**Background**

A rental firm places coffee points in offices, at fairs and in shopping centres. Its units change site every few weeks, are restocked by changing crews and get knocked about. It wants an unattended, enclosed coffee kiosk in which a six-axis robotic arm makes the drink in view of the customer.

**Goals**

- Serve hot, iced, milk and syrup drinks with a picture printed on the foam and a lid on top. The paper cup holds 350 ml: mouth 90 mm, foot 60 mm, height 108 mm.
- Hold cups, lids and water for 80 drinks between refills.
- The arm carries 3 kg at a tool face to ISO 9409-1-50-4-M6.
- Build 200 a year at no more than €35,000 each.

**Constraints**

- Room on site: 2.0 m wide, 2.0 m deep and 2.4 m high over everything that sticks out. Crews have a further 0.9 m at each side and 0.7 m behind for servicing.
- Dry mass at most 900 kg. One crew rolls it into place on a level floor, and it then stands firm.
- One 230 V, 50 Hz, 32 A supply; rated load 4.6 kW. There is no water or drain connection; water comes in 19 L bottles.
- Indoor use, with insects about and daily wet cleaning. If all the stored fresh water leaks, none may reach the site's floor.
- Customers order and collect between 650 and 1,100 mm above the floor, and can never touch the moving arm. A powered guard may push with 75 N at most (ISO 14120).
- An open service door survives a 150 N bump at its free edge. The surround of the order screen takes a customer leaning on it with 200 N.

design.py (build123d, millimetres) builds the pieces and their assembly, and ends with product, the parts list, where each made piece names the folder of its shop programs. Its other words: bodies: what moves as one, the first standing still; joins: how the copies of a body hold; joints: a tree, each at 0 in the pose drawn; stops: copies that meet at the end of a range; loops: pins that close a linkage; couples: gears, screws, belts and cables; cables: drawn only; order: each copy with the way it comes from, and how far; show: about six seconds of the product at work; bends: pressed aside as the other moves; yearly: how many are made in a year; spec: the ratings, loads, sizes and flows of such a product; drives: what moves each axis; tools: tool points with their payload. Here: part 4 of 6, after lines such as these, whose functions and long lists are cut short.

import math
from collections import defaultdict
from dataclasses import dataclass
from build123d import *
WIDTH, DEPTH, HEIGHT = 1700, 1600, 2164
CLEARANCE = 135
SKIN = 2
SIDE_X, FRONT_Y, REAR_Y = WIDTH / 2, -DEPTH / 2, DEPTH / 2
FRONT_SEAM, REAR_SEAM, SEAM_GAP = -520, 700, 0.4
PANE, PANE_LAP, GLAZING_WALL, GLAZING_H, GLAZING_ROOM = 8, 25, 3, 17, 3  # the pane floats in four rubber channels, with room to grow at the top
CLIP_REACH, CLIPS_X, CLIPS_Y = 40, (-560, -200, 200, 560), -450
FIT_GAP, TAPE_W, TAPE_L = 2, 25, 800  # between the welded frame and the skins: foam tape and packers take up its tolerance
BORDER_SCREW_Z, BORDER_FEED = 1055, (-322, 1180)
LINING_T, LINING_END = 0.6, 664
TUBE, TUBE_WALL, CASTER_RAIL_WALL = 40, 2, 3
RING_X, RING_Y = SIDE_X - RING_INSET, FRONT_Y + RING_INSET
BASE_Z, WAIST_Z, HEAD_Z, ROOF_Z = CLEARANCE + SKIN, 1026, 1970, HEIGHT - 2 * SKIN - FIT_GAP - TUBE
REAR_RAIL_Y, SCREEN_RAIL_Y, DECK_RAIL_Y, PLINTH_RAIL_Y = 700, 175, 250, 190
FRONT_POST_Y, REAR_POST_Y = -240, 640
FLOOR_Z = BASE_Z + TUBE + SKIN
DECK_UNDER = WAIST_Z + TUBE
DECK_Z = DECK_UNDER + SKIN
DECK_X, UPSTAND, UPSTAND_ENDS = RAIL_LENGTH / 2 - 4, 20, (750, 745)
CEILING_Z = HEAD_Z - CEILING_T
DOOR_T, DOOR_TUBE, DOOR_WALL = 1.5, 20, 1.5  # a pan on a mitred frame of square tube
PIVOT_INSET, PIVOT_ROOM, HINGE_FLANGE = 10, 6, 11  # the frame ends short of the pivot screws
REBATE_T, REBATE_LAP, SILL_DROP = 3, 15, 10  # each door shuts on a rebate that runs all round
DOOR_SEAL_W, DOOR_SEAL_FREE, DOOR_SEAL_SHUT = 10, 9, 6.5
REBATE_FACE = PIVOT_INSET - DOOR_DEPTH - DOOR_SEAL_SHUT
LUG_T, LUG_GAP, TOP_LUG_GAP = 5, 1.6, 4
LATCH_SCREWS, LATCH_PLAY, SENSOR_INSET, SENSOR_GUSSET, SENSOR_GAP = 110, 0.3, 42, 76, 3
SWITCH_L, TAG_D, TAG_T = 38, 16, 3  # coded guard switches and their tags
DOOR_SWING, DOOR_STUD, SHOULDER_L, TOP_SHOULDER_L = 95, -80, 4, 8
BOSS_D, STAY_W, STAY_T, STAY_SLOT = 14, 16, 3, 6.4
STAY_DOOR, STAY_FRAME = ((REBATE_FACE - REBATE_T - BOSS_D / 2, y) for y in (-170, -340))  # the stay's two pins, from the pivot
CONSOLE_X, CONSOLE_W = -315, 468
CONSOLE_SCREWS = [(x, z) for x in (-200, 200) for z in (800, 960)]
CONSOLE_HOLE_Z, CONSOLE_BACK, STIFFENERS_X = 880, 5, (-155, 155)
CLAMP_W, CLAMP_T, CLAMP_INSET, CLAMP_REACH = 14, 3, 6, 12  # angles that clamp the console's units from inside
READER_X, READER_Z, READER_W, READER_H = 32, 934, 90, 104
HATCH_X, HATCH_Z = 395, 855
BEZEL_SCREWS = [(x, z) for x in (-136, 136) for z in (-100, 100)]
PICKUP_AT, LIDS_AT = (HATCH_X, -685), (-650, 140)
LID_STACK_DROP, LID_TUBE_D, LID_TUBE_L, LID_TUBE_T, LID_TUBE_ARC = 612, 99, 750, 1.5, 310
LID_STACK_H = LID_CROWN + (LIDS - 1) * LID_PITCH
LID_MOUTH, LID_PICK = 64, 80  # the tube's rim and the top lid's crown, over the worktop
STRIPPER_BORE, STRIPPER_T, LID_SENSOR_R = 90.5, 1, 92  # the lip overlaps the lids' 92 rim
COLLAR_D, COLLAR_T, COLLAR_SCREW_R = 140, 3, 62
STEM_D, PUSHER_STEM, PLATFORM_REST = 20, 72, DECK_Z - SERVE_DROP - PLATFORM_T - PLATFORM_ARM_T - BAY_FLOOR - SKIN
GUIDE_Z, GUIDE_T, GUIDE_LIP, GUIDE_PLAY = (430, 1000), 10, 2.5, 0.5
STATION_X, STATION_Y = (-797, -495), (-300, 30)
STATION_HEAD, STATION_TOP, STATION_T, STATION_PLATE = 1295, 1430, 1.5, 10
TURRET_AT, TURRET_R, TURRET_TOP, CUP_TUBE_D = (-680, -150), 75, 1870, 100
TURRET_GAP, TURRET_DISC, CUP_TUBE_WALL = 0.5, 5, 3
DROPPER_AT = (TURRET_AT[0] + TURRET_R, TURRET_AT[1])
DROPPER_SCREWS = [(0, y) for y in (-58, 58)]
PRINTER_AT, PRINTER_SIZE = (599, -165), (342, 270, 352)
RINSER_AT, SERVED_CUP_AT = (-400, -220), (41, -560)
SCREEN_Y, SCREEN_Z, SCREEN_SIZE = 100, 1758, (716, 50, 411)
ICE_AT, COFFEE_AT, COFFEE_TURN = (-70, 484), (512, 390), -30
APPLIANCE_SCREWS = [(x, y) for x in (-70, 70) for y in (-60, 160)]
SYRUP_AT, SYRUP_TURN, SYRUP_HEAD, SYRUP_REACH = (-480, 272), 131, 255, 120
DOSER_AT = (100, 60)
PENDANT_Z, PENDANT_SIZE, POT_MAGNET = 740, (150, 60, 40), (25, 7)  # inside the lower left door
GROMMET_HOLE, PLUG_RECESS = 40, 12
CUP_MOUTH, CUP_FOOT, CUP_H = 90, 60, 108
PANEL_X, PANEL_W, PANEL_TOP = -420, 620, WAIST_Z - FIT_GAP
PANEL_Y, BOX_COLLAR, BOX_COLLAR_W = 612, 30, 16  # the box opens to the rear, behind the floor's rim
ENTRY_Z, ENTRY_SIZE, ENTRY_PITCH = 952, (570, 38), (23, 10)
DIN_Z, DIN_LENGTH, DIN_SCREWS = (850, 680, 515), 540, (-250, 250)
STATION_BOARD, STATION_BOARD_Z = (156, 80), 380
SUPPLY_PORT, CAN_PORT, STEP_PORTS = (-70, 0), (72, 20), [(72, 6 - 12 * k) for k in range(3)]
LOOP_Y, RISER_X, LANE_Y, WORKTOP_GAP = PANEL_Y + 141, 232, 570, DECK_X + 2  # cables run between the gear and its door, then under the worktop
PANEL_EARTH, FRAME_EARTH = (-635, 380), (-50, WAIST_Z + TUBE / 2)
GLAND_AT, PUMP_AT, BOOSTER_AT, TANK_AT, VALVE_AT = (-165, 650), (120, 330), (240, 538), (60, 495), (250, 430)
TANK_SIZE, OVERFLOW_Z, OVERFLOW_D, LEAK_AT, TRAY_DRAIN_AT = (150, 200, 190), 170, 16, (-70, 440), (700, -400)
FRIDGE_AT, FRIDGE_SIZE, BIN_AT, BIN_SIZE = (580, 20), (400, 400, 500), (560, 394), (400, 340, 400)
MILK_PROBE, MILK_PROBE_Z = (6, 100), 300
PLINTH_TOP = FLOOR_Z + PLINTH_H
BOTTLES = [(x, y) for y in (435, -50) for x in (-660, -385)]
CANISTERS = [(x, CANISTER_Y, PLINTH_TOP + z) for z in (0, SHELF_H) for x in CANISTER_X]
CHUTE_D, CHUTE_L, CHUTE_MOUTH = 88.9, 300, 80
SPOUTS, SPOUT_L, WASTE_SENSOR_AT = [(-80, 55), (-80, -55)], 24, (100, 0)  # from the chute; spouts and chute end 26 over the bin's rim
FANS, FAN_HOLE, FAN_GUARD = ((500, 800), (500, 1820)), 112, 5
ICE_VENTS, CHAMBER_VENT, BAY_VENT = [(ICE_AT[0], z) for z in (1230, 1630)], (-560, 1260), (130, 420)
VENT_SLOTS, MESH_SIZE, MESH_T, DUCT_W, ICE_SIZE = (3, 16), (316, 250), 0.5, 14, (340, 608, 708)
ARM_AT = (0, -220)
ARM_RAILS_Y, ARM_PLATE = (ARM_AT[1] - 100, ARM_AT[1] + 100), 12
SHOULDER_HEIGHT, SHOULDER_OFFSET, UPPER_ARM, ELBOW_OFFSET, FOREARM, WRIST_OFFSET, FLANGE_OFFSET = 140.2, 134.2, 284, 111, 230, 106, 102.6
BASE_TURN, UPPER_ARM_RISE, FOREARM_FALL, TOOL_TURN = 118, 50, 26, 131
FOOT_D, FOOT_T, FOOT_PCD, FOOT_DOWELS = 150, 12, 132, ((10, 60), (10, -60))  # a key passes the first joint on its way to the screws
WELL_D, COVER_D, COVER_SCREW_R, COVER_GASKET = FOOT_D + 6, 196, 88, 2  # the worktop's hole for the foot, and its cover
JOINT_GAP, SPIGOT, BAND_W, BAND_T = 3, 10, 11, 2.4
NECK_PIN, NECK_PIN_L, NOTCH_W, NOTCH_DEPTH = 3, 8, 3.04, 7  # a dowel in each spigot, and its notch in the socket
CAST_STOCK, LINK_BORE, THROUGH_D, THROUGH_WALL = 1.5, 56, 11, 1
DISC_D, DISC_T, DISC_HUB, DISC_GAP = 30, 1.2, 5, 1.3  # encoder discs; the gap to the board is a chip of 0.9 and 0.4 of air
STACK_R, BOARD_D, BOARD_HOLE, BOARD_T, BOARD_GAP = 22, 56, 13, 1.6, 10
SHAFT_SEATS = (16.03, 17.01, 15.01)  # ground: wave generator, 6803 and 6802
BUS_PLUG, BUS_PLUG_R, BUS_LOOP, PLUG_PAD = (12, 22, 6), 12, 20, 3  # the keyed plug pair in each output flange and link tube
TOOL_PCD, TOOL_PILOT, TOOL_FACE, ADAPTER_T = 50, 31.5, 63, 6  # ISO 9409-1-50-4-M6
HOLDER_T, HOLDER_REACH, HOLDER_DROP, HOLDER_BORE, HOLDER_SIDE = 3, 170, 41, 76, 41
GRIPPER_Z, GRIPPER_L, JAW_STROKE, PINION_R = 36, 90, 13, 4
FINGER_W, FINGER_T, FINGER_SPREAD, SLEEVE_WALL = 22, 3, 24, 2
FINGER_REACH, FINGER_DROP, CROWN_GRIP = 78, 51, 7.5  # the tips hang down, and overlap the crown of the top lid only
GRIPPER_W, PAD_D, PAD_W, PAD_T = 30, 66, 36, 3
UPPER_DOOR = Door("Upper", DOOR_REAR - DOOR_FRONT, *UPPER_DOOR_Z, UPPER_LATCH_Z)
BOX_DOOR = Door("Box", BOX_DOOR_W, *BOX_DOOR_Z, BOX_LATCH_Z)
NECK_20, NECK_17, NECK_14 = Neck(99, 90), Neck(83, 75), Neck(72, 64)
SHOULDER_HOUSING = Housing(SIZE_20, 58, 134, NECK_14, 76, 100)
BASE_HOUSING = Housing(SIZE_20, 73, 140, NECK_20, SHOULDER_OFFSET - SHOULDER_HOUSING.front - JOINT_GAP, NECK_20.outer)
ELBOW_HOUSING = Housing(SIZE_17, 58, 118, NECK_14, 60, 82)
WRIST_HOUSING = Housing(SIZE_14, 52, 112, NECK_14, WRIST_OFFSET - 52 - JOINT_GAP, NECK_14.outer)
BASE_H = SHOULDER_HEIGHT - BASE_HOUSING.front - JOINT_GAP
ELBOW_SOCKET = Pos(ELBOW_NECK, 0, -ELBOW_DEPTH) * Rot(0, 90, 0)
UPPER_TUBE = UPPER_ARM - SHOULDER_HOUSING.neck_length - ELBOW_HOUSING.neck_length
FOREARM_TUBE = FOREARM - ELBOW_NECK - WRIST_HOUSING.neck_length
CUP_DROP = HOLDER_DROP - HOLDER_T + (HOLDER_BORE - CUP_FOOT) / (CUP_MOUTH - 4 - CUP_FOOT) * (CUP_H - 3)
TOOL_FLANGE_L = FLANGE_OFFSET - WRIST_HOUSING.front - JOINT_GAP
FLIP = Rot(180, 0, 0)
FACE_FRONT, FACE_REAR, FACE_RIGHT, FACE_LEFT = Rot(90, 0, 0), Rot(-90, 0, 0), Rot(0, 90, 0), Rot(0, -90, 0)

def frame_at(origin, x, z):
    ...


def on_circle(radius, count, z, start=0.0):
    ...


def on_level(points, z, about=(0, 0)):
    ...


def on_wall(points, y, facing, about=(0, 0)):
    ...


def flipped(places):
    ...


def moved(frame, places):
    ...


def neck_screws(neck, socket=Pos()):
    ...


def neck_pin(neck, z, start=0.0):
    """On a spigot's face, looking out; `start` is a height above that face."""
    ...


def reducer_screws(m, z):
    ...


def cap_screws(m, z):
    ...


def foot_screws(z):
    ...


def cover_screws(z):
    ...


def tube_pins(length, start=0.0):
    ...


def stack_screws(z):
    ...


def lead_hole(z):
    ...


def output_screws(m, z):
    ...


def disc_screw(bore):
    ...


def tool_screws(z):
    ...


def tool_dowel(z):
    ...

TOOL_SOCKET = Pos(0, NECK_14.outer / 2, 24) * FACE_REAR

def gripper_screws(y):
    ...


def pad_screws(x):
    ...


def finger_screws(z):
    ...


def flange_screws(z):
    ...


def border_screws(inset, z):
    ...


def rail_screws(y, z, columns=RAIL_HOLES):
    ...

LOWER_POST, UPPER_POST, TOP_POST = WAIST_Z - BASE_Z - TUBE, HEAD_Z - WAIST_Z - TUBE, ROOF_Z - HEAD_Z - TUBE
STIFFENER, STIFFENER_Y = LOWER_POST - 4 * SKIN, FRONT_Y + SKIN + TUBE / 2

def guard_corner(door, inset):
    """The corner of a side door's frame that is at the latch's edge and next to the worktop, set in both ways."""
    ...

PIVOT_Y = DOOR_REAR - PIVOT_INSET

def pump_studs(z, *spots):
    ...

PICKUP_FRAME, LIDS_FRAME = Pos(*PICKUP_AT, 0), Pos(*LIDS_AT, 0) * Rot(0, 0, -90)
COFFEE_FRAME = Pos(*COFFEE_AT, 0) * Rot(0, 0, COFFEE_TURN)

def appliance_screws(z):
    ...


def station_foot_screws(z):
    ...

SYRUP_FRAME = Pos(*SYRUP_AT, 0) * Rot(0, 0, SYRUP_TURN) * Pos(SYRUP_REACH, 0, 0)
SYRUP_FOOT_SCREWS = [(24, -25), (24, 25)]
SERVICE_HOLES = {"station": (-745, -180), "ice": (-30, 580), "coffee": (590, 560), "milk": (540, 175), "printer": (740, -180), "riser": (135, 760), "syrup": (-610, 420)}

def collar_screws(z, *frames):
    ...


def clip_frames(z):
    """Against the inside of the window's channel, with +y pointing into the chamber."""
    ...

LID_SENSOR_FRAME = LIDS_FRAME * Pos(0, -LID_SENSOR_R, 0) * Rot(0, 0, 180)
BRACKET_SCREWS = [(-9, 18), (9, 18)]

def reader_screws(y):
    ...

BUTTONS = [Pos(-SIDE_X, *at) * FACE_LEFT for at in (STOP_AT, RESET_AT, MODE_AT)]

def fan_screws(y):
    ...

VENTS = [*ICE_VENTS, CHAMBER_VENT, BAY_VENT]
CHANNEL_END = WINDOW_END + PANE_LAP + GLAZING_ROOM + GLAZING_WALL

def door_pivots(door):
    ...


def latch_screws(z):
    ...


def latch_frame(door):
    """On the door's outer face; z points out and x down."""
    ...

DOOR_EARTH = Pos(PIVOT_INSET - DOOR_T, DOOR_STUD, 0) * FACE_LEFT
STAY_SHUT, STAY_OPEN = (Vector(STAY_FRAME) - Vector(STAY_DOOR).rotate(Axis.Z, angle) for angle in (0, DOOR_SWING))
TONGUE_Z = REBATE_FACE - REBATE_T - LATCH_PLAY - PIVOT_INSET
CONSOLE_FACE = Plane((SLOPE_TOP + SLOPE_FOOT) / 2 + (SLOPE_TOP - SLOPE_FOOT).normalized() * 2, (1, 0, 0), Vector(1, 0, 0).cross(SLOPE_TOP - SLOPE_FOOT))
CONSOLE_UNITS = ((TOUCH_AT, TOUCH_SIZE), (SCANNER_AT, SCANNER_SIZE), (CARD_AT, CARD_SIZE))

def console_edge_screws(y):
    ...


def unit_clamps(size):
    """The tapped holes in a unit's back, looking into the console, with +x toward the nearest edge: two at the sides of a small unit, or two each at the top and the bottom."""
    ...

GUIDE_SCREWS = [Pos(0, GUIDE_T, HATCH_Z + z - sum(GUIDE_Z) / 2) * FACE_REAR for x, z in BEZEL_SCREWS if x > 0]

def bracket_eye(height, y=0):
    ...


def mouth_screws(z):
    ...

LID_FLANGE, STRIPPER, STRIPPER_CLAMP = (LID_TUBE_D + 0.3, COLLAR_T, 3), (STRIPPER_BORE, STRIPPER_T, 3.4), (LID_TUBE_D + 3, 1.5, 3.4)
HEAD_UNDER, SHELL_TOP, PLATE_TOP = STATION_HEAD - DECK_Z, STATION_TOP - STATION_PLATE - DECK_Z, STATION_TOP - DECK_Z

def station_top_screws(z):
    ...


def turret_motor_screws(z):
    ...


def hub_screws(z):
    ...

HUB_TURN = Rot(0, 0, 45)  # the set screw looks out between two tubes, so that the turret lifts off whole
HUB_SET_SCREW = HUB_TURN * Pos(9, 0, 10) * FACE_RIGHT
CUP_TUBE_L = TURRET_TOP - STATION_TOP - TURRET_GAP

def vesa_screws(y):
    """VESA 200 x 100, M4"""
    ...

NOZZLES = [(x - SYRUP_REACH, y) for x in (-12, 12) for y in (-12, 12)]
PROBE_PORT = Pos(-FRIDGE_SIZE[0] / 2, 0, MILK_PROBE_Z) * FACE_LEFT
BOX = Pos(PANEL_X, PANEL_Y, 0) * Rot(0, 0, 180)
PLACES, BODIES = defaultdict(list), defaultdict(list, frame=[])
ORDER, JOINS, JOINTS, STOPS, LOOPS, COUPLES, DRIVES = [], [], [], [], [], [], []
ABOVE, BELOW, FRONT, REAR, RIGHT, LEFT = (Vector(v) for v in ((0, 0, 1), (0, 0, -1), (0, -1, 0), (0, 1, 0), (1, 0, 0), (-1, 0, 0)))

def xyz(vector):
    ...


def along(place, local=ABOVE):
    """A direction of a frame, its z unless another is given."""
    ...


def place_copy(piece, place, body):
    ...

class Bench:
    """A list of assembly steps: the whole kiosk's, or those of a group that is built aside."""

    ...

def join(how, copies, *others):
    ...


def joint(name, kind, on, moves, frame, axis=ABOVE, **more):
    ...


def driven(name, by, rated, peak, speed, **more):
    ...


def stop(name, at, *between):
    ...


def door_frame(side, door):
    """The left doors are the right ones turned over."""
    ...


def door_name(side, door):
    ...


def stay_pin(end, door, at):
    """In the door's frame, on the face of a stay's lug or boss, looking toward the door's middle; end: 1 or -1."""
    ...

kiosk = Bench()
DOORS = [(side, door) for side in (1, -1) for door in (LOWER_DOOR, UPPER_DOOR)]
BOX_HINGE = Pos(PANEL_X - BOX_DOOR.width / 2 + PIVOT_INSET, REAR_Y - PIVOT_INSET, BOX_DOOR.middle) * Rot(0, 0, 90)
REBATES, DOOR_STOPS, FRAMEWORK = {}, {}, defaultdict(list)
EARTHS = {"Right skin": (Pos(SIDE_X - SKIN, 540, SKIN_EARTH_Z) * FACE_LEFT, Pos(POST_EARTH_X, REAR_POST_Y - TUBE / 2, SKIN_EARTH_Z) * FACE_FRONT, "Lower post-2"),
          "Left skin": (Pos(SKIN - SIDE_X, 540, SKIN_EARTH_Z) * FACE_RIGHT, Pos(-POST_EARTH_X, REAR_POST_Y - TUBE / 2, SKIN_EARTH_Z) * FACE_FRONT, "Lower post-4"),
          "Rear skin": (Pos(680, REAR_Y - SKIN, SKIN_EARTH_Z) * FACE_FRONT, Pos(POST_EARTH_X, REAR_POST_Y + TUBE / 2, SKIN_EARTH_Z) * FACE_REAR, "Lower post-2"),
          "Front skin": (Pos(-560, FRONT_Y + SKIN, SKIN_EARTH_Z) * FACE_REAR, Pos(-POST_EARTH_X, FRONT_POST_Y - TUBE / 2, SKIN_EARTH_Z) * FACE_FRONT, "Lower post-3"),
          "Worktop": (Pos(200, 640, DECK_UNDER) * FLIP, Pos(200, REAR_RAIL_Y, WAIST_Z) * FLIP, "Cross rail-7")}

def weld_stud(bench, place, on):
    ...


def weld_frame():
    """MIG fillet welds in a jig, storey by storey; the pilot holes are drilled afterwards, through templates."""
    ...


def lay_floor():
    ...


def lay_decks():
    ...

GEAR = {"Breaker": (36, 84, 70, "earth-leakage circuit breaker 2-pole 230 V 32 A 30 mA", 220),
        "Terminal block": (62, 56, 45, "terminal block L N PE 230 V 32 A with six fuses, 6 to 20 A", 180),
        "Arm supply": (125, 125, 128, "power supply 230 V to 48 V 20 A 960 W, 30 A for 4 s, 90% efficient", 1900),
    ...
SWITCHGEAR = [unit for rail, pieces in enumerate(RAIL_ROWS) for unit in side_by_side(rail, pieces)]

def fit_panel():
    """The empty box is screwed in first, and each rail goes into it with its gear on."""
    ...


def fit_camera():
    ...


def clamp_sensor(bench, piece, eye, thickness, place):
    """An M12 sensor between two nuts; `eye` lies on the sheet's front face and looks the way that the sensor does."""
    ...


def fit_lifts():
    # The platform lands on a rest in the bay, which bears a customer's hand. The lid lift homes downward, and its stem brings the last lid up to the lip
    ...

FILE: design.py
def fit_lid_magazine():
    """The lift feeds the stack until the top lid's crown breaks the beam; the lip then lies between the first rim and the second."""
    magazine = Bench("lid magazine", frame=LIDS_FRAME * Pos(0, 0, DECK_Z))
    tube = magazine.one("Lid tube", Pos(0, 0, LID_MOUTH))
    join("weld", [magazine.one("Lid collar", travel=LID_MOUTH + 10), magazine.one("Lid flange", Pos(0, 0, LID_MOUTH - COLLAR_T), travel=10)], tube)
    kiosk.group(magazine, ABOVE, LID_TUBE_L + 10)
    kiosk.screws("Tapping screw 3.5x9.5", collar_screws(DECK_Z + COLLAR_T, LIDS_FRAME), travel=LID_MOUTH + 15)
    join("rests", kiosk.one("Lid stack", Pos(*LIDS_AT, DECK_Z + PUSHER_STEM - LID_STACK_DROP), ABOVE, LID_STACK_H + 15, "lid lift carriage"), "Lid pusher-1")
    kiosk.one("Stripper lip", magazine.frame * Pos(0, 0, LID_MOUTH), ABOVE, 20)
    kiosk.one("Stripper clamp", magazine.frame * Pos(0, 0, LID_MOUTH + STRIPPER_T), ABOVE, 20)
    kiosk.screws("Button screw M3x6", moved(magazine.frame, mouth_screws(LID_MOUTH + STRIPPER_T + STRIPPER_CLAMP[1])))
    mount = Pos(0, 0, DECK_Z) * LID_SENSOR_FRAME
    kiosk.one("Sensor bracket", mount, ABOVE, 20)
    kiosk.screws("Tapping screw 3.5x9.5", moved(mount, on_level(BRACKET_SCREWS, SKIN)))
    clamp_sensor(kiosk, "Lid sensor", mount * bracket_eye(LID_PICK), SKIN, FLIP)


MODULES, PLUGS = {}, {}


def build_joint(name, piece, h, frame, mate, case, output):
    """One joint, built aside. Its housing is on body `case`; its output flange, turned to suit the socket `mate`, is on body `output`."""
    m, rotor_body = h.module, f"{name} rotor"
    n, out = m.name, frame.inverse() * mate * Pos(0, 0, JOINT_GAP) * FLIP
    spindle = Bench(f"{name} rotor set", rotor_body, frame)
    shaft = spindle.one(f"Rotor shaft {n}")
    rotor = spindle.one(f"Rotor {n}", way=BELOW, travel=60)
    front_inner, _ = spindle.unit([("Front bearing inner", Pos(0, 0, m.front_bearing), None), ("Front bearing outer", Pos(0, 0, m.front_bearing), case)], ABOVE, 45)
    rear_inner, rear_outer = spindle.unit([("Rear bearing inner", Pos(0, 0, m.web_top - 5), None), ("Rear bearing outer", Pos(0, 0, m.web_top - 5), case)], BELOW, 30)
    flange = Bench(f"{name} output", output, frame)
    hub = flange.one(f"Output flange {n}", out)
    join("glue", flange.one(f"Through tube {n}", out, BELOW, 10), hub)
    join("press", flange.screws("Dowel 3x8", moved(out, neck_pin(m.neck, JOINT_GAP + SPIGOT / 2, -NECK_PIN_L / 2 - 0.2))), hub)
    bench = Bench(f"{name} joint", case, frame)
    housing = bench.one(piece)
    motor_housing = bench.one(f"Motor housing {n}", travel=80)
    stator = bench.one(f"Stator {n}", travel=70)
    bench.group(spindle, ABOVE, 95)
    bench.one("Wave spring", Pos(0, 0, m.front_bearing + 4.9), travel=45)
    bench.one(f"Bearing plate {n}", travel=45)
    flexspline, _, _, spline, generator = bench.unit([(f"Flexspline {n}", Pos(), None), (f"Output bearing outer {n}", Pos(), None), (f"Output bearing inner {n}", out, output),
                                                 (f"Circular spline {n}", out, output), (f"Wave generator {n}", Pos(), rotor_body)], ABOVE, 40)
    bench.screws(f"Screw M3x{m.case_screw_l}", reducer_screws(m, m.bearing_top))
    join("press", bench.one(f"Seal {n}", travel=10), housing)
    bench.group(flange, ABOVE, 105)
    bench.screws("Screw M3x20", moved(out, output_screws(m, 4)), output)
    join("glue", bench.one("Bus plug", out * Pos(BUS_PLUG_R, 0, 4), travel=20, body=output), hub)
    PLUGS[name] = (output, PLACES["Bus plug"][-1])
    *_, brake_hub = bench.unit([(part, Pos(0, 0, m.web_under), body) for part, body in (("Brake", None), ("Brake disc", rotor_body), ("Brake hub", rotor_body))], BELOW, 60)
    join("glue", bench.one("Lead grommet", lead_hole(m.web_under - 3)[0], BELOW, 60), motor_housing)
    motor_disc, output_disc = Pos(0, 0, m.control_board + DISC_GAP) * Rot(0, 0, -90), Pos(0, 0, m.control_board - BOARD_T - DISC_GAP) * FLIP
    bench.one("Motor encoder ring", motor_disc, BELOW, 40, rotor_body)
    bench.screws("Set screw M3x3", [motor_disc * disc_screw(SHAFT_SEATS[2])], rotor_body)
    bench.many("Standoff 16", stack_screws(m.web_under - 3), BELOW, 60)
    bench.one("Control board", Pos(0, 0, m.control_board) * FLIP, BELOW, 40)
    bench.one("Output encoder ring", output_disc, BELOW, 30, output)
    bench.screws("Set screw M3x3", [output_disc * disc_screw(THROUGH_D)], output)
    bench.many("Standoff 10", stack_screws(m.control_board - BOARD_T), BELOW, 40)
    drive = Bench(f"{name} power board", case, frame)
    join("press", drive.one("Power board", Pos(0, 0, m.power_board) * FLIP), drive.one("Tail bush", Pos(0, 0, m.power_board), ABOVE, 10))
    bench.group(drive, BELOW, 30)
    bench.screws("Pan screw M3x6", stack_screws(m.power_board - BOARD_T))
    bench.one(f"Cap {n}", Pos(0, 0, h.rear) * Rot(0, 180, 0), BELOW, 20)
    bench.screws("Screw M3x8", cap_screws(m, h.rear - 2.5))
    join("glue", stator, motor_housing)
    join("glue", [rotor, brake_hub], shaft)
    join("press", [front_inner, rear_inner, generator], shaft)
    join("glue", rear_outer, motor_housing)
    joint(rotor_body, "hinge", case, rotor_body, frame * Pos(0, 0, m.stator_top))
    driven(name, [stator, rotor], m.rated, m.peak, m.speed, brake=True)
    MODULES[name] = (h, frame, case, output, generator, {case: flexspline, output: spline})
    return bench


def close_neck(arm, neck, socket, body, necked, **way_in):
    """The dowel in its notch clocks a spigot, six radial screws lock it in its neck, and a rubber band is stretched over them."""
    arm.screws("Countersunk screw M3x8", [place * Pos(0, 0, -0.2) for place in neck_screws(neck, socket)], body, **way_in)
    band = place_copy(f"Band {neck.outer}", socket * Pos(0, 0, 2 - BAND_W), body)
    arm.steps.append({"put": [band], "in_place": "threaded"})  # it is stretched over the joint and slid home
    join("press", band, necked)


def pinned_tube(piece, length, frame, body):
    """A link tube with its two dowels and, just inside its far end, the plug for the next joint."""
    bench = Bench(piece.lower(), body, frame)
    tube = bench.one(piece)
    join("press", bench.screws("Dowel 3x8", tube_pins(length, -NECK_PIN_L / 2 + 0.05)), tube)
    seat = Pos(0, LINK_BORE / 2, length - BUS_PLUG[1] / 2) * FACE_FRONT
    pad = bench.one("Plug pad", seat, ABOVE, 40)
    join("glue", pad, tube, bench.one("Bus plug", seat * Pos(0, 0, PLUG_PAD), ABOVE, 40))
    PLUGS[body] = (body, PLACES["Bus plug"][-1])
    return bench


def heading(angle, rise=0):
    return along(Rot(0, 0, angle) * Rot(0, -rise, 0), RIGHT)


ASIDE, UPPER_WAY, FORE_WAY, TOOL_WAY = heading(BASE_TURN + 90), heading(BASE_TURN, UPPER_ARM_RISE), heading(BASE_TURN, -FOREARM_FALL), heading(TOOL_TURN)
FOOT = Pos(*ARM_AT, WAIST_Z)
CENTRE_1 = FOOT.position + ABOVE * SHOULDER_HEIGHT
CENTRE_2 = CENTRE_1 + ASIDE * SHOULDER_OFFSET
CENTRE_3 = CENTRE_2 + UPPER_WAY * UPPER_ARM
CENTRE_4 = CENTRE_3 - ASIDE * ELBOW_OFFSET + FORE_WAY * FOREARM
CENTRE_5 = CENTRE_4 + ASIDE * WRIST_OFFSET
CENTRE_6 = CENTRE_5 + BELOW * WRIST_OFFSET


FRAME_1, FRAME_2, FRAME_3, FRAME_4, FRAME_5, FRAME_6 = (frame_at(centre + out * h.front, neck, out) for centre, h, neck, out in (
    (CENTRE_1, BASE_HOUSING, ASIDE, BELOW), (CENTRE_2, SHOULDER_HOUSING, UPPER_WAY, -ASIDE), (CENTRE_3, ELBOW_HOUSING, -UPPER_WAY, -ASIDE),
    (CENTRE_4, WRIST_HOUSING, -FORE_WAY, ASIDE), (CENTRE_5, WRIST_HOUSING, -ASIDE, BELOW), (CENTRE_6, WRIST_HOUSING, ABOVE, TOOL_WAY)))
ELBOW_FRAME = frame_at(FRAME_3.position - ASIDE * JOINT_GAP, FORE_WAY, ASIDE)
FLANGE_FRAME = frame_at(FRAME_6.position + TOOL_WAY * JOINT_GAP, BELOW, TOOL_WAY)
HOLDER_FRAME = FLANGE_FRAME * Pos(0, 0, TOOL_FLANGE_L + ADAPTER_T)


def build_arm():
    base_socket = FOOT * Pos(0, 0, BASE_H)
    socket_1, socket_2, socket_3, socket_4, socket_5, socket_6 = (frame * h.socket for frame, h in zip(
        (FRAME_1, FRAME_2, FRAME_3, FRAME_4, FRAME_5, FRAME_6), (BASE_HOUSING, SHOULDER_HOUSING, ELBOW_HOUSING, *[WRIST_HOUSING] * 3)))
    arm = Bench("arm")
    base = arm.one("Arm base", FOOT)
    arm.group(build_joint("base", "Base housing", BASE_HOUSING, FRAME_1, base_socket, "shoulder", "frame"), ABOVE, 30)
    close_neck(arm, NECK_20, base_socket, "frame", base)
    arm.group(build_joint("shoulder", "Shoulder housing", SHOULDER_HOUSING, FRAME_2, socket_1, "upper arm", "shoulder"), ASIDE, 30)
    close_neck(arm, NECK_20, socket_1, "shoulder", "Base housing-1")
    arm.group(pinned_tube("Upper arm tube", UPPER_TUBE, socket_2, "upper arm"), UPPER_WAY, 30)
    close_neck(arm, NECK_14, socket_2, "upper arm", "Shoulder housing-1")
    arm.group(build_joint("elbow", "Elbow housing", ELBOW_HOUSING, FRAME_3, ELBOW_FRAME, "upper arm", "forearm"), UPPER_WAY, 30)
    close_neck(arm, NECK_14, socket_3, "upper arm", "Elbow housing-1")
    elbow = arm.one("Elbow", ELBOW_FRAME, -ASIDE, 30, "forearm")
    close_neck(arm, NECK_17, ELBOW_FRAME, "forearm", elbow)
    arm.group(pinned_tube("Forearm tube", FOREARM_TUBE, ELBOW_FRAME * ELBOW_SOCKET, "forearm"), FORE_WAY, 30)
    close_neck(arm, NECK_14, ELBOW_FRAME * ELBOW_SOCKET, "forearm", elbow, then=[FORE_WAY * 300, REAR * DEPTH])
    arm.group(build_joint("wrist 1", "Wrist housing", WRIST_HOUSING, FRAME_4, socket_5, "forearm", "wrist 1"), FORE_WAY, 30)
    close_neck(arm, NECK_14, socket_4, "forearm", "Wrist housing-1", travel=100)
    arm.group(build_joint("wrist 2", "Wrist housing", WRIST_HOUSING, FRAME_5, socket_6, "wrist 1", "wrist 2"), ASIDE, 30)
    close_neck(arm, NECK_14, socket_5, "wrist 1", "Wrist housing-2")
    arm.group(build_joint("wrist 3", "Wrist housing", WRIST_HOUSING, FRAME_6, FLANGE_FRAME * FLIP, "wrist 2", "tool"), BELOW, 30)
    close_neck(arm, NECK_14, socket_6, "wrist 2", "Wrist housing-3")
    flange = arm.one("Tool flange", FLANGE_FRAME, TOOL_WAY, 30, "tool")
    close_neck(arm, NECK_14, FLANGE_FRAME * FLIP, "tool", flange)
    arm.screws("Tool socket M8x9", [FLANGE_FRAME * TOOL_SOCKET], "tool")
    # The arm goes in, and comes out again, as one tested unit
    join("press", kiosk.many("Dowel 5x16", moved(FOOT, on_level(FOOT_DOWELS, -ARM_PLATE)), ABOVE, 70), "Arm plate-1")
    kiosk.group(arm, [ABOVE * 100, FRONT * DEPTH])
    for place in moved(FOOT, foot_screws(FOOT_T)):
        kiosk.screws("Screw M6x25", [place], travel=60, then=[(place.position - FOOT.position - ABOVE * FOOT_T) * 3])
    gasket = place_copy("Foot gasket", Pos(*ARM_AT, DECK_Z), "frame")
    kiosk.steps.append({"put": [gasket], "in_place": "threaded"})  # it is stretched over the foot beforehand
    for turn, way in ((0, REAR), (180, FRONT)):
        kiosk.one("Foot cover", Pos(*ARM_AT, DECK_Z + COVER_GASKET) * Rot(0, 0, turn), [way * 110, ABOVE * 15, RIGHT * 200, FRONT * DEPTH])
    kiosk.screws("Tapping screw 3.5x13", moved(Pos(*ARM_AT, 0), cover_screws(DECK_Z + COVER_GASKET + SKIN)))
    bend = UPPER_ARM_RISE + FOREARM_FALL
    for name, on, moves, axis, limit, posed in (("base", "frame", "shoulder", ABOVE, 360, BASE_TURN), ("shoulder", "shoulder", "upper arm", ASIDE, 360, 90 - UPPER_ARM_RISE),
                                                ("elbow", "upper arm", "forearm", ASIDE, 165, bend), ("wrist 1", "forearm", "wrist 1", ASIDE, 360, -FOREARM_FALL),
                                                ("wrist 2", "wrist 1", "wrist 2", ABOVE, 360, TOOL_TURN - BASE_TURN), ("wrist 3", "wrist 2", "tool", TOOL_WAY, 360, 0)):
        h, frame, case, _, generator, gears = MODULES[name]
        joint(name, "hinge", on, moves, Pos((frame * Pos(0, 0, h.module.bearing_top - h.module.bearing_t / 2)).position), axis, range=[-limit - posed, limit - posed])
        sense = round(axis.dot(along(frame))) * (1 if case == on else -1)
        COUPLES.append({"follows": f"{name} rotor", "drive": name, "ratio": 101 * sense, "between": [generator, gears[moves]], "unit": True})


def build_tool():
    tool = Bench("tool", "tool", HOLDER_FRAME)
    tool.one("Cup holder")
    hand = Pos(0, HOLDER_SIDE, GRIPPER_Z)
    jaws = {"jaw": hand * Pos(0, GRIPPER_L, 26), "other jaw": hand * Rot(0, 180, 0) * Pos(0, GRIPPER_L, 26)}
    pinion_at = hand * Pos(0, GRIPPER_L - 9.1, 0) * FACE_REAR
    gripper, pinion, *copies = tool.unit([("Gripper", hand, None), ("Gripper pinion", pinion_at, "pinion"), *[("Jaw", at, body) for body, at in jaws.items()]], REAR, 20)
    tool.screws("Button screw M3x8", gripper_screws(HOLDER_SIDE - HOLDER_T))
    tool.one("Lid pad", hand, RIGHT, 20)
    tool.screws("Button screw M3x8", moved(hand, pad_screws(GRIPPER_W / 2 + PAD_T)))
    for (body, at), jaw, piece, side in zip(jaws.items(), copies, ("Finger", "Other finger"), (1, -1)):
        finger = tool.one(piece, at, along(at), 20, body)
        tool.screws("Button screw M3x8", moved(at, finger_screws(FINGER_T)), body)
        join("press", tool.one("Finger sleeve", at * Pos(side * FINGER_DROP, FINGER_REACH, FINGER_SPREAD + FINGER_T / 2) * Rot(0, 0, 90 * side), RIGHT, 35, body), finger)
        joint(body, "slide", "tool", body, HOLDER_FRAME * at, BELOW, range=[0, JAW_STROKE])
        stop(body, 0, jaw, gripper)
        stop(body, JAW_STROKE, jaw, gripper)
    joint("pinion", "hinge", "tool", "pinion", HOLDER_FRAME * pinion_at * Pos(0, 0, -10))
    COUPLES.append({"follows": "pinion", "drive": "jaw", "ratio": math.degrees(1 / PINION_R), "between": [pinion, copies[0]], "unit": True})
    COUPLES.append({"follows": "other jaw", "drive": "pinion", "ratio": math.radians(PINION_R), "between": [copies[1], pinion], "unit": True})
    driven("jaw", [gripper, copies[0]], 50, 50, 40)
    join("press", kiosk.one("Dowel 6x16", FLANGE_FRAME * tool_dowel(TOOL_FLANGE_L - 7)[0], TOOL_WAY, 12, "tool"), "Tool flange-1")
    kiosk.one("Tool adapter", FLANGE_FRAME * Pos(0, 0, TOOL_FLANGE_L), TOOL_WAY, 20, "tool")
    kiosk.group(tool, [TOOL_WAY * 20, ABOVE * 400, FRONT * DEPTH])
    kiosk.screws("Button screw M6x16", moved(HOLDER_FRAME, tool_screws(HOLDER_T)), "tool")
    join("rests", kiosk.one("Cup", HOLDER_FRAME * Pos(CUP_DROP, 0, HOLDER_REACH) * FACE_LEFT, ABOVE, 70, "tool"), "Cup holder-1")


def build_cup_station():
    shell = Bench("cup station", frame=Pos(0, 0, DECK_Z))
    first = shell.one("Station cheek", Pos(0, STATION_Y[0] + STATION_T / 2, 0))
    walls = [shell.one(piece, way=REAR) for piece in ("Station face", "Station back")]
    join("weld", walls, first, shell.one("Station cheek", Pos(0, STATION_Y[1] - STATION_T / 2, 0), REAR))
    at = Pos(*DROPPER_AT, HEAD_UNDER + STATION_T)
    dropper, wedges = shell.unit([("Dropper", at, None), ("Dropper ring", at, "dropper ring")], ABOVE, 130)
    shell.screws("Button screw M4x10", flipped(on_level(DROPPER_SCREWS, HEAD_UNDER, DROPPER_AT)))
    joint("dropper", "hinge", "frame", "dropper ring", shell.frame * at * Pos(0, 0, 48), range=[0, 40])
    driven("dropper", [dropper, wedges], 0.5, 1, 90)
    top = Bench("station top", frame=shell.frame)
    top.one("Station top")
    motor_at = Pos(*TURRET_AT, SHELL_TOP)
    motor, shaft = top.unit([("Turret motor", motor_at, None), ("Turret shaft", motor_at * HUB_TURN, "turret")], BELOW, 40)
    top.screws("Countersunk screw M3x14", [place * Pos(0, 0, -0.2) for place in turret_motor_screws(PLATE_TOP)])
    shell.group(top, ABOVE, 70)
    shell.screws("Tapping screw 3.5x16", station_top_screws(PLATE_TOP))
    turret = Bench("turret", "turret", Pos(*TURRET_AT, STATION_TOP + TURRET_GAP))
    disc = turret.one("Turret disc")
    turret.one("Turret hub", Pos(0, 0, TURRET_DISC))
    turret.screws("Countersunk screw M3x10", flipped(hub_screws(0.2)))
    tubes = turret.many("Cup tube", on_circle(TURRET_R, 4, 0), ABOVE, 30)
    join("glue", tubes, disc, turret.one("Turret spider", Pos(0, 0, CUP_TUBE_L - 30), ABOVE, 40))
    shell.group(turret, ABOVE, 25)
    shell.screws("Set screw M4x6", [shell.frame.inverse() * turret.frame * Pos(0, 0, TURRET_DISC) * HUB_SET_SCREW * Pos(0, 0, -0.5)], "turret", 130)
    joint("turret", "hinge", "frame", "turret", turret.frame)
    driven("turret", [motor, shaft], 1.5, 4, 30)
    join("rests", shell.one("Cup stack", at * Pos(0, 0, 47 - CUP_H + 3), ABOVE, 650, "dropper ring"), wedges)
    kiosk.group(shell, [ABOVE * 15, RIGHT * 20, ABOVE * 25, FRONT * 900])
    kiosk.screws("Tapping screw 4.8x9.5", flipped(station_foot_screws(DECK_UNDER)), travel=80, then=[FRONT * DEPTH])


def fit_appliances():
    kiosk.one("Ice maker", Pos(*ICE_AT, DECK_Z), [ABOVE * (UPSTAND + 5), REAR * 640])
    kiosk.one("Coffee machine", Pos(0, 0, DECK_Z) * COFFEE_FRAME, [ABOVE * (UPSTAND + 5), REAR * 740])
    at = Pos(*PRINTER_AT, DECK_Z)
    case, _, tray, gantry, head = kiosk.unit([("Printer", at, None), ("Printer top", at, None), ("Printer tray", at, "printer tray"), ("Printer gantry", at, "printer gantry"), ("Printer head", at, "printer head")], ABOVE, 20)
    for name, on, axis, low, high, fixed, moving, force, speed in (("printer tray", "frame", ABOVE, 0, 130, case, tray, 20, 40), ("printer gantry", "frame", RIGHT, -55, 55, case, gantry, 10, 100),
                                                                   ("printer head", "printer gantry", REAR, -65, 65, gantry, head, 10, 200)):
        joint(name, "slide", on, name, at * (Pos(30, 0, 25) if axis == ABOVE else Pos(-75, 0, 284)), axis, range=[low, high])
        driven(name, [fixed, moving], force, 2 * force, speed)
        stop(name, low, moving, fixed)
        stop(name, high, moving, fixed)
    fixings = flipped(appliance_screws(DECK_UNDER))
    del fixings[4:8:2]  # the coffee machine's front screws go in with the chute
    kiosk.screws("Button screw M5x8", fixings, travel=15, then=[RIGHT * 70, BELOW * 65, REAR * DEPTH])
    screen = Bench("screen", frame=Pos(0, SCREEN_Y, SCREEN_Z))
    screen.one("Screen")
    screen.one("Screen hanger", way=REAR)
    screen.screws("Button screw M4x10", vesa_screws(SCREEN_SIZE[1] + 3))
    kiosk.group(screen, BELOW, 20)
    kiosk.screws("Tapping screw 4.8x13", flipped(rail_screws(SCREEN_RAIL_Y, CEILING_Z - 3, (-250, 250))))
    stand = Bench("syrup stand", frame=Pos(0, 0, DECK_Z) * SYRUP_FRAME)
    stand.one("Syrup stand")
    stand.many("Nozzle", on_level(NOZZLES, SYRUP_HEAD), ABOVE, 30)
    stand.many("Nozzle nut", flipped(on_level(NOZZLES, SYRUP_HEAD - 3)), BELOW, 30)
    kiosk.group(stand, ABOVE, 20)
    kiosk.screws("Tapping screw 4.8x9.5", moved(stand.frame, on_level(SYRUP_FOOT_SCREWS, 3)))
    kiosk.one("Rinser", Pos(*RINSER_AT, DECK_Z), ABOVE, 45)
    kiosk.one("Lock nut", Pos(*RINSER_AT, DECK_UNDER) * FLIP, BELOW)
    kiosk.one("Syrup pumps", Pos(*DOSER_AT, DECK_UNDER), BELOW, 60)
    kiosk.screws("Button screw M5x8", on_level([(0, -80), (0, 80)], DECK_Z, DOSER_AT), travel=30, then=[FRONT * DEPTH])
    kiosk.many("Water pump", on_level([PUMP_AT, BOOSTER_AT], FLOOR_Z))
    kiosk.one("Fill valve", Pos(*VALVE_AT, FLOOR_Z))
    kiosk.many("Nylon nut M5", pump_studs(FLOOR_Z + 3, PUMP_AT, BOOSTER_AT, VALVE_AT), [ABOVE * 120, REAR * DEPTH])
    join("glue", kiosk.one("Leak sensor", Pos(*LEAK_AT, FLOOR_Z)), "Floor pan-1")
    fridge = Bench("refrigerator", frame=Pos(*FRIDGE_AT, PLINTH_TOP))
    cooler = fridge.one("Refrigerator")
    join("glue", fridge.one("Milk probe", PROBE_PORT, LEFT, MILK_PROBE[1] + 5), cooler)
    kiosk.group(fridge, [ABOVE * 5, REAR * DEPTH])
    join("rests", cooler, "Plinth-2", "Plinth-1")
    chute, plate = Bench("chute", frame=Pos(0, 0, DECK_UNDER) * COFFEE_FRAME), Rot(0, 0, -COFFEE_TURN) * Pos(0, 0, SPOUT_L - CHUTE_L)
    flange, pipe = chute.one("Chute flange"), chute.one("Chute", way=BELOW, travel=10)
    join("weld", [flange, chute.one("Spout plate", plate, BELOW, 30)], pipe)
    chute.many("Spout", moved(plate, on_level(SPOUTS, 0)), ABOVE, 30)
    chute.many("Photocell nut", moved(plate, flipped(on_level(SPOUTS, -SKIN))), BELOW, 30)
    clamp_sensor(chute, "Waste sensor", plate * Pos(*WASTE_SENSOR_AT, -SKIN) * FLIP, SKIN, FLIP)
    kiosk.group(chute, [BELOW * 60, REAR * DEPTH])
    kiosk.screws("Button screw M5x10", moved(chute.frame, flipped(on_level(APPLIANCE_SCREWS[::2], -SKIN))), travel=80, then=[FRONT * 100, RIGHT * 140, FRONT * DEPTH])
    join("rests", kiosk.one("Waste bin", Pos(*BIN_AT, PLINTH_TOP), [ABOVE * 5, REAR * DEPTH]), "Plinth-1")
    # Bottles and canisters stand in lanes of two that lead straight out through the left door; the first filling goes in before the skins are on
    stores = [("Water bottle", (*at, PLINTH_TOP), f"Supply plinth-{1 + (at[1] < PLINTH_RAIL_Y)}") for at in BOTTLES]
    stores += [("Syrup canister", at, "Canister shelf-1" if at[2] > PLINTH_TOP else "Supply plinth-1") for at in CANISTERS]
    for piece, at, under in stores:
        join("rests", kiosk.one(piece, Pos(at), [ABOVE * 5, RIGHT * (-120 - at[0]), FRONT * DEPTH]), under)
    join("rests", kiosk.one("Buffer tank", Pos(*TANK_AT, FLOOR_Z), [ABOVE * 80, REAR * DEPTH]), "Floor pan-1")
    pendant = Bench("pendant", frame=Pos(TUBE / 2 - RING_X + 1, FRONT_POST_Y, PENDANT_Z) * FACE_RIGHT * Rot(0, 0, 180))
    case, magnet = pendant.one("Service pendant"), pendant.one("Pot magnet", way=BELOW, travel=10)
    join("glue", magnet, case)
    join("magnet", magnet, "Lower post-3")
    kiosk.group(pendant, [RIGHT * 20, FRONT * DEPTH])
    cup = kiosk.one("Cup", Pos(*SERVED_CUP_AT, DECK_Z))
    join("rests", cup, "Worktop-1")
    join("snap", kiosk.one("Cup lid", Pos(*SERVED_CUP_AT, DECK_Z + CUP_H), ABOVE, 20), cup)

def glaze():
    """The pane and its four channels slide in between worktop and ceiling, against the clips, and the channels are sealed there with silicone; the skins then shut them in."""
    for z, turn, way in ((DECK_Z, Pos(), ABOVE), (CEILING_Z, Rot(0, 180, 0), BELOW)):
        clips = [frame * turn for frame in clip_frames(z)]
        kiosk.many("Glazing clip", clips, way, 20)
        kiosk.screws("Tapping screw 4.8x9.5", [clip * Pos(0, CLIP_REACH, SKIN) for clip in clips])
    window = Bench("window")
    pane, sill = window.one("Window"), window.one("Glazing channel", Pos(0, 0, DECK_Z), BELOW, 20)
    join("rests", pane, sill)
    join("glue", sill, "Worktop-1")
    join("glue", window.one("Glazing channel", Pos(0, 0, CEILING_Z) * Rot(0, 180, 0), ABOVE, 20), "Ceiling-1")
    join("glue", window.many("End channel", [Pos(side * (SIDE_X - SKIN - GLAZING_WALL - PANE / 2), CHANNEL_END, 0) for side in (1, -1)], REAR, 20), sill, "Glazing channel-2")
    kiosk.group(window, FRONT, 490)


def pack_frame():
    """Packers at the screws and foam tape between them bring the weldment out to the skins' size. Gives the tapes of each skin."""
    _, waist, head, _ = FRAMEWORK["rings"]
    along_tube = lambda places: [place * Rot(0, 0, 90 * (abs(place.position.X) > RING_X - 1)) for place in places]
    join("glue", kiosk.many("Packer", along_tube(flange_screws(ROOF_Z + TUBE + SKIN) + rail_screws(REAR_RAIL_Y, ROOF_Z + TUBE + SKIN)), ABOVE, 10), "Roof-1")
    join("glue", kiosk.screws("Packer", along_tube(border_screws(SKIN + FIT_GAP, BORDER_SCREW_Z)), travel=10), waist)
    tapes, face = defaultdict(list), RING_X + TUBE / 2
    strips = [("Foam tape", ["Fascia"], [head], Pos(0, RING_Y - TUBE / 2, HEAD_Z + TUBE / 2) * FACE_FRONT, FRONT)]
    for side, skin, post, sill in zip((1, -1), ("Right skin", "Left skin"), FRAMEWORK["seams"], FRAMEWORK["sills"]):
        strips += [("Side tape", [skin], [*FRAMEWORK[side][:4], sill, waist, head], Pos(side * (face + FIT_GAP / 2), 0, 0), RIGHT * side),
                   ("Foam tape", [skin, "Front skin"], [post], Pos(side * face, FRONT_SEAM, FLOOR_Z + LOWER_POST / 2) * Rot(0, 90 * side, 0), RIGHT * side)]
    for piece, skins, members, place, way in strips:
        tape = kiosk.one(piece, place, way, 20)
        join("glue", tape, *members)
        for skin in skins:
            tapes[f"{skin}-1"].append(tape)
    return tapes


def hang_skins():
    """Their seams with each other, with floor and roof, and under the hatch's bezel are filled with PU sealant, so that air comes in through the screens alone."""
    tapes = pack_frame()
    console = Bench("console", frame=Pos(CONSOLE_X, FRONT_Y, 0))
    hood = console.one("Console hood")
    join("weld", console.one("Console back", way=REAR), hood)
    join("glue", [console.one(piece, Pos(side * CONSOLE_W / 2, 0, 0), RIGHT * side) for piece, side in (("Console cheek", 1), ("Left console cheek", -1))], hood)
    for piece, (at, size) in zip(("Touch screen", "Scanner", "Card reader"), CONSOLE_UNITS):
        seat = CONSOLE_FACE.location * Pos(*at)
        console.one(piece, seat, CONSOLE_FACE.z_dir)
        for place in moved(seat, unit_clamps(size)):
            lifted = place.position - CONSOLE_FACE.z_dir * 25
            way_out = [Vector(-lifted.X, 0, CONSOLE_HOLE_Z - lifted.Z) + REAR * (-40 - lifted.Y), REAR * 100]
            console.one("Unit clamp", place, [-CONSOLE_FACE.z_dir * 25, *way_out])
            console.screws("Button screw M4x8", [place * Pos(0, 0, CLAMP_T)], travel=25, then=way_out)
    front = Bench("front wall")
    skin = front.one("Front skin")
    weld_stud(front, EARTHS["Front skin"][0], skin)
    join("glue", front.many("Stiffener", on_level([(x, STIFFENER_Y) for x in STIFFENERS_X], FLOOR_Z + SKIN, (CONSOLE_X, 0)), REAR), skin)
    join("snap", front.one("Grommet", Pos(CONSOLE_X, FRONT_Y, CONSOLE_HOLE_Z) * FACE_REAR, REAR, 10), skin)
    front.group(console, FRONT)
    front.screws("Button screw M5x8", on_wall(CONSOLE_SCREWS, FRONT_Y + SKIN, FACE_REAR, (CONSOLE_X, 0)))
    front.screws("Button screw M4x10", console_edge_screws(FRONT_Y + SKIN))
    front.unit([(piece, Pos(READER_X, FRONT_Y, READER_Z), None) for piece in ("Reader base", "Reader head")], FRONT)
    front.screws("Button screw M5x30", reader_screws(FRONT_Y + SKIN))
    kiosk.group(front, FRONT, 300)
    fascia = kiosk.one("Fascia", way=FRONT, travel=300)
    hatch = Pos(HATCH_X, FRONT_Y, HATCH_Z)
    kiosk.one("Hatch bezel", hatch, FRONT)
    for piece, side in (("Right shutter guide", 1), ("Left shutter guide", -1)):
        at = Pos(HATCH_X + side * BEZEL_SCREWS[-1][0], FRONT_Y + SKIN, sum(GUIDE_Z) / 2)
        way_out = [REAR * 6, RIGHT * 45, REAR * 414, RIGHT * 405] if side > 0 else [REAR * 1600]
        kiosk.one(piece, at, [RIGHT * side * 40, *way_out])
        kiosk.screws("Tapping screw 3.5x19", moved(at, GUIDE_SCREWS), then=[RIGHT * side * 40, *way_out])
    sides = []
    for piece, side in (("Right skin", 1), ("Left skin", -1)):
        wall = Bench(piece.lower())
        sides.append(wall.one(piece))
        weld_stud(wall, EARTHS[piece][0], sides[-1])
        if side < 0:
            wall.unit([(button, place, None) for button, place in zip(("Stop button", "Reset switch", "Mode switch"), BUTTONS)], LEFT)
            wall.many("Lock nut", [place * Pos(0, 0, -SKIN) * FLIP for place in BUTTONS], RIGHT)
        kiosk.group(wall, RIGHT * side)
    rear = Bench("rear wall")
    back = rear.one("Rear skin")
    weld_stud(rear, EARTHS["Rear skin"][0], back)
    join("glue", back, rear.one("Rear lining", way=FRONT, travel=140))
    rear.many("Fan", [Pos(x, REAR_Y - SKIN, z) for x, z in FANS], FRONT)
    rear.many("Fan guard", [Pos(x, REAR_Y, z) for x, z in FANS], REAR)
    rear.screws("Button screw M4x16", fan_screws(REAR_Y + FAN_GUARD))
    screens = rear.many("Insect screen", [Pos(x, REAR_Y - SKIN, z) for x, z in VENTS], FRONT)
    join("glue", [*screens, rear.one("Box collar", Pos(PANEL_X, REAR_Y - SKIN, BOX_DOOR.middle), FRONT)], back)
    for mesh, (x, z) in zip(screens, ICE_VENTS):
        join("glue", rear.one("Ice duct", Pos(x, REAR_Y - SKIN - MESH_T, z), FRONT), mesh)
    kiosk.group(rear, REAR, 150)
    kiosk.screws("Tapping screw 4.8x13", flipped(flange_screws(CLEARANCE) + rail_screws(REAR_RAIL_Y, CLEARANCE)) + flange_screws(HEIGHT) + rail_screws(REAR_RAIL_Y, HEIGHT) + border_screws(0, BORDER_SCREW_Z))
    for sheet, strips in tapes.items():
        join("glue", strips, sheet)
    join("glue", kiosk.one("Hatch liner", hatch, FRONT), skin)
    border = place_copy("Light border", Pos(), "frame")
    kiosk.steps.append({"put": [border], "in_place": "wound"})  # it is laid round the window off its reel
    join("glue", border, skin, fascia, *sides)


def build_door(name, door, frame, end):
    """The tubes are welded to a frame, and that is stitched into the pan. Gives the leaf's bench and its pan."""
    leaf, latch, (width, height) = Bench(name, name, frame), latch_frame(door), door.frame_size
    middle = Vector(PIVOT_INSET - DOOR_T - DOOR_TUBE / 2, door.frame_y, 0)
    stile, rail = ("Upper stile" if door == UPPER_DOOR else "Lower stile"), ("Box rail" if door == BOX_DOOR else "Door rail")
    pan = leaf.one(f"{door.name} door")
    stiles = [leaf.one(stile, frame_at(middle + out * (width - DOOR_TUBE) / 2, out, ABOVE), LEFT) for out in (FRONT, REAR)]
    rails = [leaf.one(rail, frame_at(middle + out * (height - DOOR_TUBE) / 2, out, REAR), LEFT) for out in (ABOVE * end, BELOW * end)]
    join("weld", rails, *stiles)
    join("weld", [*stiles, *rails, leaf.one("Earth stud", DOOR_EARTH, LEFT)], pan)
    join("weld", leaf.one("Stay lug", stay_pin(end, door, STAY_DOOR) * Pos(0, 0, -LUG_T / 2) * Rot(0, 0, 180), LEFT), rails[0])
    plate, handle = leaf.unit([("Latch", latch, None), ("Latch handle", latch, f"{name} latch")], RIGHT, 45)
    leaf.screws("Button screw M4x6", moved(latch, latch_screws(-DOOR_T)))
    joint(name, "hinge", "frame", name, frame, range=[0, DOOR_SWING], after={f"{name} latch": 90})
    joint(f"{name} latch", "hinge", name, f"{name} latch", frame * latch, range=[0, 90], holds_by=[handle, plate])
    join("glue", kiosk.one(f"{door.name} seal", frame * Pos(REBATE_FACE, door.frame_y, 0), along(frame, RIGHT)), REBATES[name])
    stop(name, 0, pan, DOOR_STOPS[name][0])
    return leaf, pan


def fit_door_gear(leaf, door, end):
    """The latch's tongue, and the stay on the door's pin."""
    handle_body, stay_body, pin, latch = f"{leaf.name} latch", f"{leaf.name} stay", stay_pin(end, door, STAY_DOOR), latch_frame(door)
    leaf.one("Latch tongue", latch * Pos(0, 0, TONGUE_Z), LEFT, body=handle_body)
    leaf.screws("Button screw M6x10", [latch * Pos(0, 0, TONGUE_Z - 3) * FLIP], handle_body)
    lie = Pos((pin * Pos(0, 0, SHOULDER_L - 0.1 - STAY_T / 2)).position) * Rot(0, 0, math.degrees(math.atan2(STAY_SHUT.Y, STAY_SHUT.X)))
    stay = leaf.one("Door stay", lie, LEFT, body=stay_body)
    leaf.screws("Shoulder screw", [pin], travel=20)
    lie = leaf.frame * lie
    joint(stay_body, "hinge", leaf.name, stay_body, lie)
    LOOPS.append({"type": "slot", "between": [stay_body, "frame"], "at": xyz((lie * Pos(STAY_SHUT.length, 0, 0)).position), "axis": xyz(ABOVE), "along": xyz(along(lie, RIGHT))})
    return stay


def hang_door(leaf, door, end, way_out):
    """The tongue is slid behind the rebate; way_out: where the stay's last screw comes from."""
    frame, stay = leaf.frame, fit_door_gear(leaf, door, end)
    outward, rearward = along(frame, RIGHT), along(frame, REAR)
    kiosk.group(leaf, [rearward * 12.5, outward * 60])
    pin, = kiosk.screws("Shoulder screw", [frame * stay_pin(end, door, STAY_FRAME)], travel=30, then=way_out)
    if door == BOX_DOOR:
        kiosk.pushed_aside(BODIES[leaf.name] + BODIES[f"{leaf.name} latch"], outward * 300)  # this one goes in with the door open
    stop(leaf.name, DOOR_SWING, stay, pin)
    # The door rides on a washer at its lower pivot; at the upper one it floats 4 up and 2 down on a long shoulder, for the frame's tolerance
    pivots = sorted(moved(frame, door_pivots(door)), key=lambda place: place.position.Z)
    kiosk.one("Nylon washer", pivots[0], outward, 40)
    for piece, place, gap in zip(("Shoulder screw", "Long shoulder screw"), pivots, (LUG_GAP, TOP_LUG_GAP)):
        kiosk.screws(piece, [place * Pos(0, 0, gap) * FLIP], travel=30, then=[outward * -8, rearward * 18, outward * 60])


def hang_doors():
    for side, door in DOORS:
        y, z = guard_corner(door, SENSOR_INSET)
        frame, eye = door_frame(side, door), Pos(side * (SIDE_X - PIVOT_INSET + REBATE_FACE), PIVOT_Y + y, z) * Rot(0, 90 * side, 0)
        inside = DOOR_SEAL_SHUT + DOOR_TUBE - LINING_T * (door == UPPER_DOOR)
        clamp_sensor(kiosk, "Guard switch", eye, REBATE_T, Pos(0, 0, inside - TAG_T - SENSOR_GAP))
        leaf, back = build_door(door_name(side, door), door, frame, side)
        if door == UPPER_DOOR:
            back, pan = leaf.one("Door lining", way=LEFT), back
            join("glue", back, pan)
        join("glue", leaf.one("Guard tag", frame.inverse() * eye * Pos(0, 0, inside) * FLIP, LEFT), back)
        hang_door(leaf, door, side, [LEFT * side * 120, FRONT * DEPTH])
    leaf, _ = build_door("box door", BOX_DOOR, BOX_HINGE, -1)
    hang_door(leaf, BOX_DOOR, -1, [REAR * 100, RIGHT * 400])


weld_frame()
lay_floor()
fit_panel()
lay_decks()
hang_doors()
fit_camera()
fit_lifts()
fit_lid_magazine()
build_arm()
build_tool()
build_cup_station()
fit_appliances()
glaze()
hang_skins()


# Cables and hoses

CABLES, TAKEN, ENTRIES = [], defaultdict(int), {}
BLACK_LEAD, GREY_LEAD, RED_LEAD, EARTH_LEAD, HOSE = "black rubber", "#808284 plastic", "#b02a20 plastic", "#9fb82a plastic", "#e4e6e8 plastic"


def cable(d, finish, corners):
    """Straight runs through corners (body, point), with bends of a little over three diameters."""
    runs = [b[1] - a[1] for a, b in zip(corners, corners[1:])]
    through = [(*corners[0], runs[0])]
    for k, ((body, point), before, after) in enumerate(zip(corners[1:], runs, runs[1:])):
        room = min(before.length / (2 if k else 1), after.length / (2 if k < len(runs) - 2 else 1))
        lead = min(room, max(0.5, 3.5 * d * math.tan(math.radians(before.get_angle(after)) / 2)))
        through += [(body, point - before.normalized() * lead, before), (body, point + after.normalized() * lead, after)]
    through.append((*corners[-1], runs[-1]))
    kept = [a for a, b in zip(through, through[1:]) if (a[1] - b[1]).length > 0.5] + through[-1:]
    CABLES.append({"d": d, "finish": finish, "through": [[body, xyz(point), xyz(way.normalized())] for body, point, way in kept]})


def fixed(*points):
    return [("frame", Vector(p)) for p in points]


def terminal(piece, k=0):
    """The next free terminal of a unit on the rails: its lower step fills first."""
    _, rail, x = [row for row in SWITCHGEAR if row[0] == piece][k]
    width, height, depth, what, _ = GEAR[piece]
    pitch = 10 if "230 V" in what else 5.5
    columns = int(width // pitch)
    step, column = divmod(TAKEN[piece, k], columns)
    TAKEN[piece, k] += 1
    return (BOX * Pos(x + (column - (columns - 1) / 2) * pitch, 13 - depth, DIN_Z[rail] + (2 * step - 1) * (height / 2 - 7))).position


def port(at):
    return (BOX * Pos(at[0], -10 - BOARD_T, STATION_BOARD_Z + at[1])).position


def loop_level(d):
    """Thick cables all lie at one level before the gear, thin ones in four layers, most of them nearer the gear."""
    return LOOP_Y + (3 * (len(CABLES) % 4) if d < 6 else 7)


def loom(d, start, end):
    """Along the edges of the rows and up a side of the box, so that breakers and fuses stay free; thick cables rise at the latch's side where there is room to bend."""
    y, turn = loop_level(d), len(CABLES)
    risers = [PANEL_X + RISER_X + 6 * (turn % 3), PANEL_X - RISER_X - 4 * (turn % 15)][::1 if d >= 6 else -1]
    x = next((x for x in risers if min(abs(x - start.X), abs(x - end.X)) >= 7 * d), None)
    return [start, (start.X, y, start.Z), *[(x, y, z) for z in (start.Z, end.Z) if x and abs(end.Z - start.Z) >= 7 * d], (end.X, y, end.Z), end]


def link(d, finish, start, end):
    cable(d, finish, fixed(*loom(d, start, end)))


def trunk(d, start, x, y):
    """The way up the box, out through a hole of its own in the entry, and along a lane under the worktop as far as (x, y); it cuts the corner where a leg is too short to bend."""
    column, level = divmod(len(ENTRIES), 3)
    out, z = PANEL_X + ENTRY_SIZE[0] / 2 - ENTRY_PITCH[0] * (column + 1), ENTRY_Z + ENTRY_PITCH[1] * (1 - level)
    ENTRIES[out, z] = d
    lane = LANE_Y - 5 * column
    return [*loom(d, start, Vector(out, lane, z)), *[(x, lane, z)] * (min(abs(x - out), abs(y - lane)) > 7 * d), (x, y, z)]


def feed(d, finish, start, *tail):
    """Out of the box and on to these points; a small change of level is taken on a slope."""
    x, y, z = tail[0]
    cable(d, finish, fixed(*trunk(d, start, x, y + 60 * (abs(z - ENTRY_Z) < 45)), *tail))


def hole(name, dx=0, dy=0, z=DECK_Z):
    return Vector(SERVICE_HOLES[name][0] + dx, SERVICE_HOLES[name][1] + dy, z)


def socket(name, dx, dy):
    """On the underside of an appliance, over its hole in the worktop."""
    return hole(name, dx, dy, DECK_Z + PLUG_RECESS)


def wire_panel():
    inlet = terminal("Breaker")
    cable(14, BLACK_LEAD, fixed((GLAND_AT[0], REAR_Y - 20, 7), (*GLAND_AT, 7), (*GLAND_AT, 260), (inlet.X, LOOP_Y, 420), (inlet.X, LOOP_Y, inlet.Z), inlet))
    TAKEN["Breaker", 0] += 2  # the load leaves by the upper step
    link(8, BLACK_LEAD, terminal("Breaker"), terminal("Terminal block"))
    link(4, EARTH_LEAD, terminal("Terminal block"), Vector(PANEL_EARTH[0], PANEL_Y + 16, PANEL_EARTH[1]))
    link(4, EARTH_LEAD, terminal("Terminal block"), terminal("Terminal block", 1))
    for supply in ("Arm supply", "Control supply"):
        link(7, BLACK_LEAD, terminal("Terminal block"), terminal(supply))
    mains_pair, low_pair = ([("Contactor", k), ("Contactor", k + 1)] for k in (0, 2))
    for d, finish, chain in ((8, BLACK_LEAD, [("Terminal block",), *mains_pair, ("Terminal block", 1)]), (8, RED_LEAD, [("Arm supply",), ("Arm breaker",), *low_pair, ("Arm controller",)]),
                             (6, RED_LEAD, [("Control supply",), *low_pair, ("Fuse block", 1)])):
        for start, end in zip(chain, chain[1:]):
            link(d, finish, terminal(*start), terminal(*end))
    link(6, RED_LEAD, terminal("Control supply"), terminal("Fuse block"))
    for unit in ("Safety relay", "Computer", "Router"):
        link(4, RED_LEAD, terminal("Fuse block"), terminal(unit))
    for k in range(3):
        link(4, RED_LEAD, terminal("Fuse block", 1), terminal("Stepper driver", k))
    link(5, RED_LEAD, terminal("Fuse block", 1), port(SUPPLY_PORT))
    # Each contactor's cable holds its coil and its mirror contact; the other four carry both channels of a safe stop
    for unit in (*mains_pair, *low_pair, ("Arm controller",), *[("Stepper driver", k) for k in range(3)]):
        link(4, GREY_LEAD, terminal("Safety relay"), terminal(*unit))
    for end in (terminal("Safety relay"), terminal("Arm controller"), terminal("Router"), port(CAN_PORT)):
        link(4, GREY_LEAD, terminal("Computer"), end)
    for k, at in enumerate(STEP_PORTS):
        link(3, GREY_LEAD, port(at), terminal("Stepper driver", k))
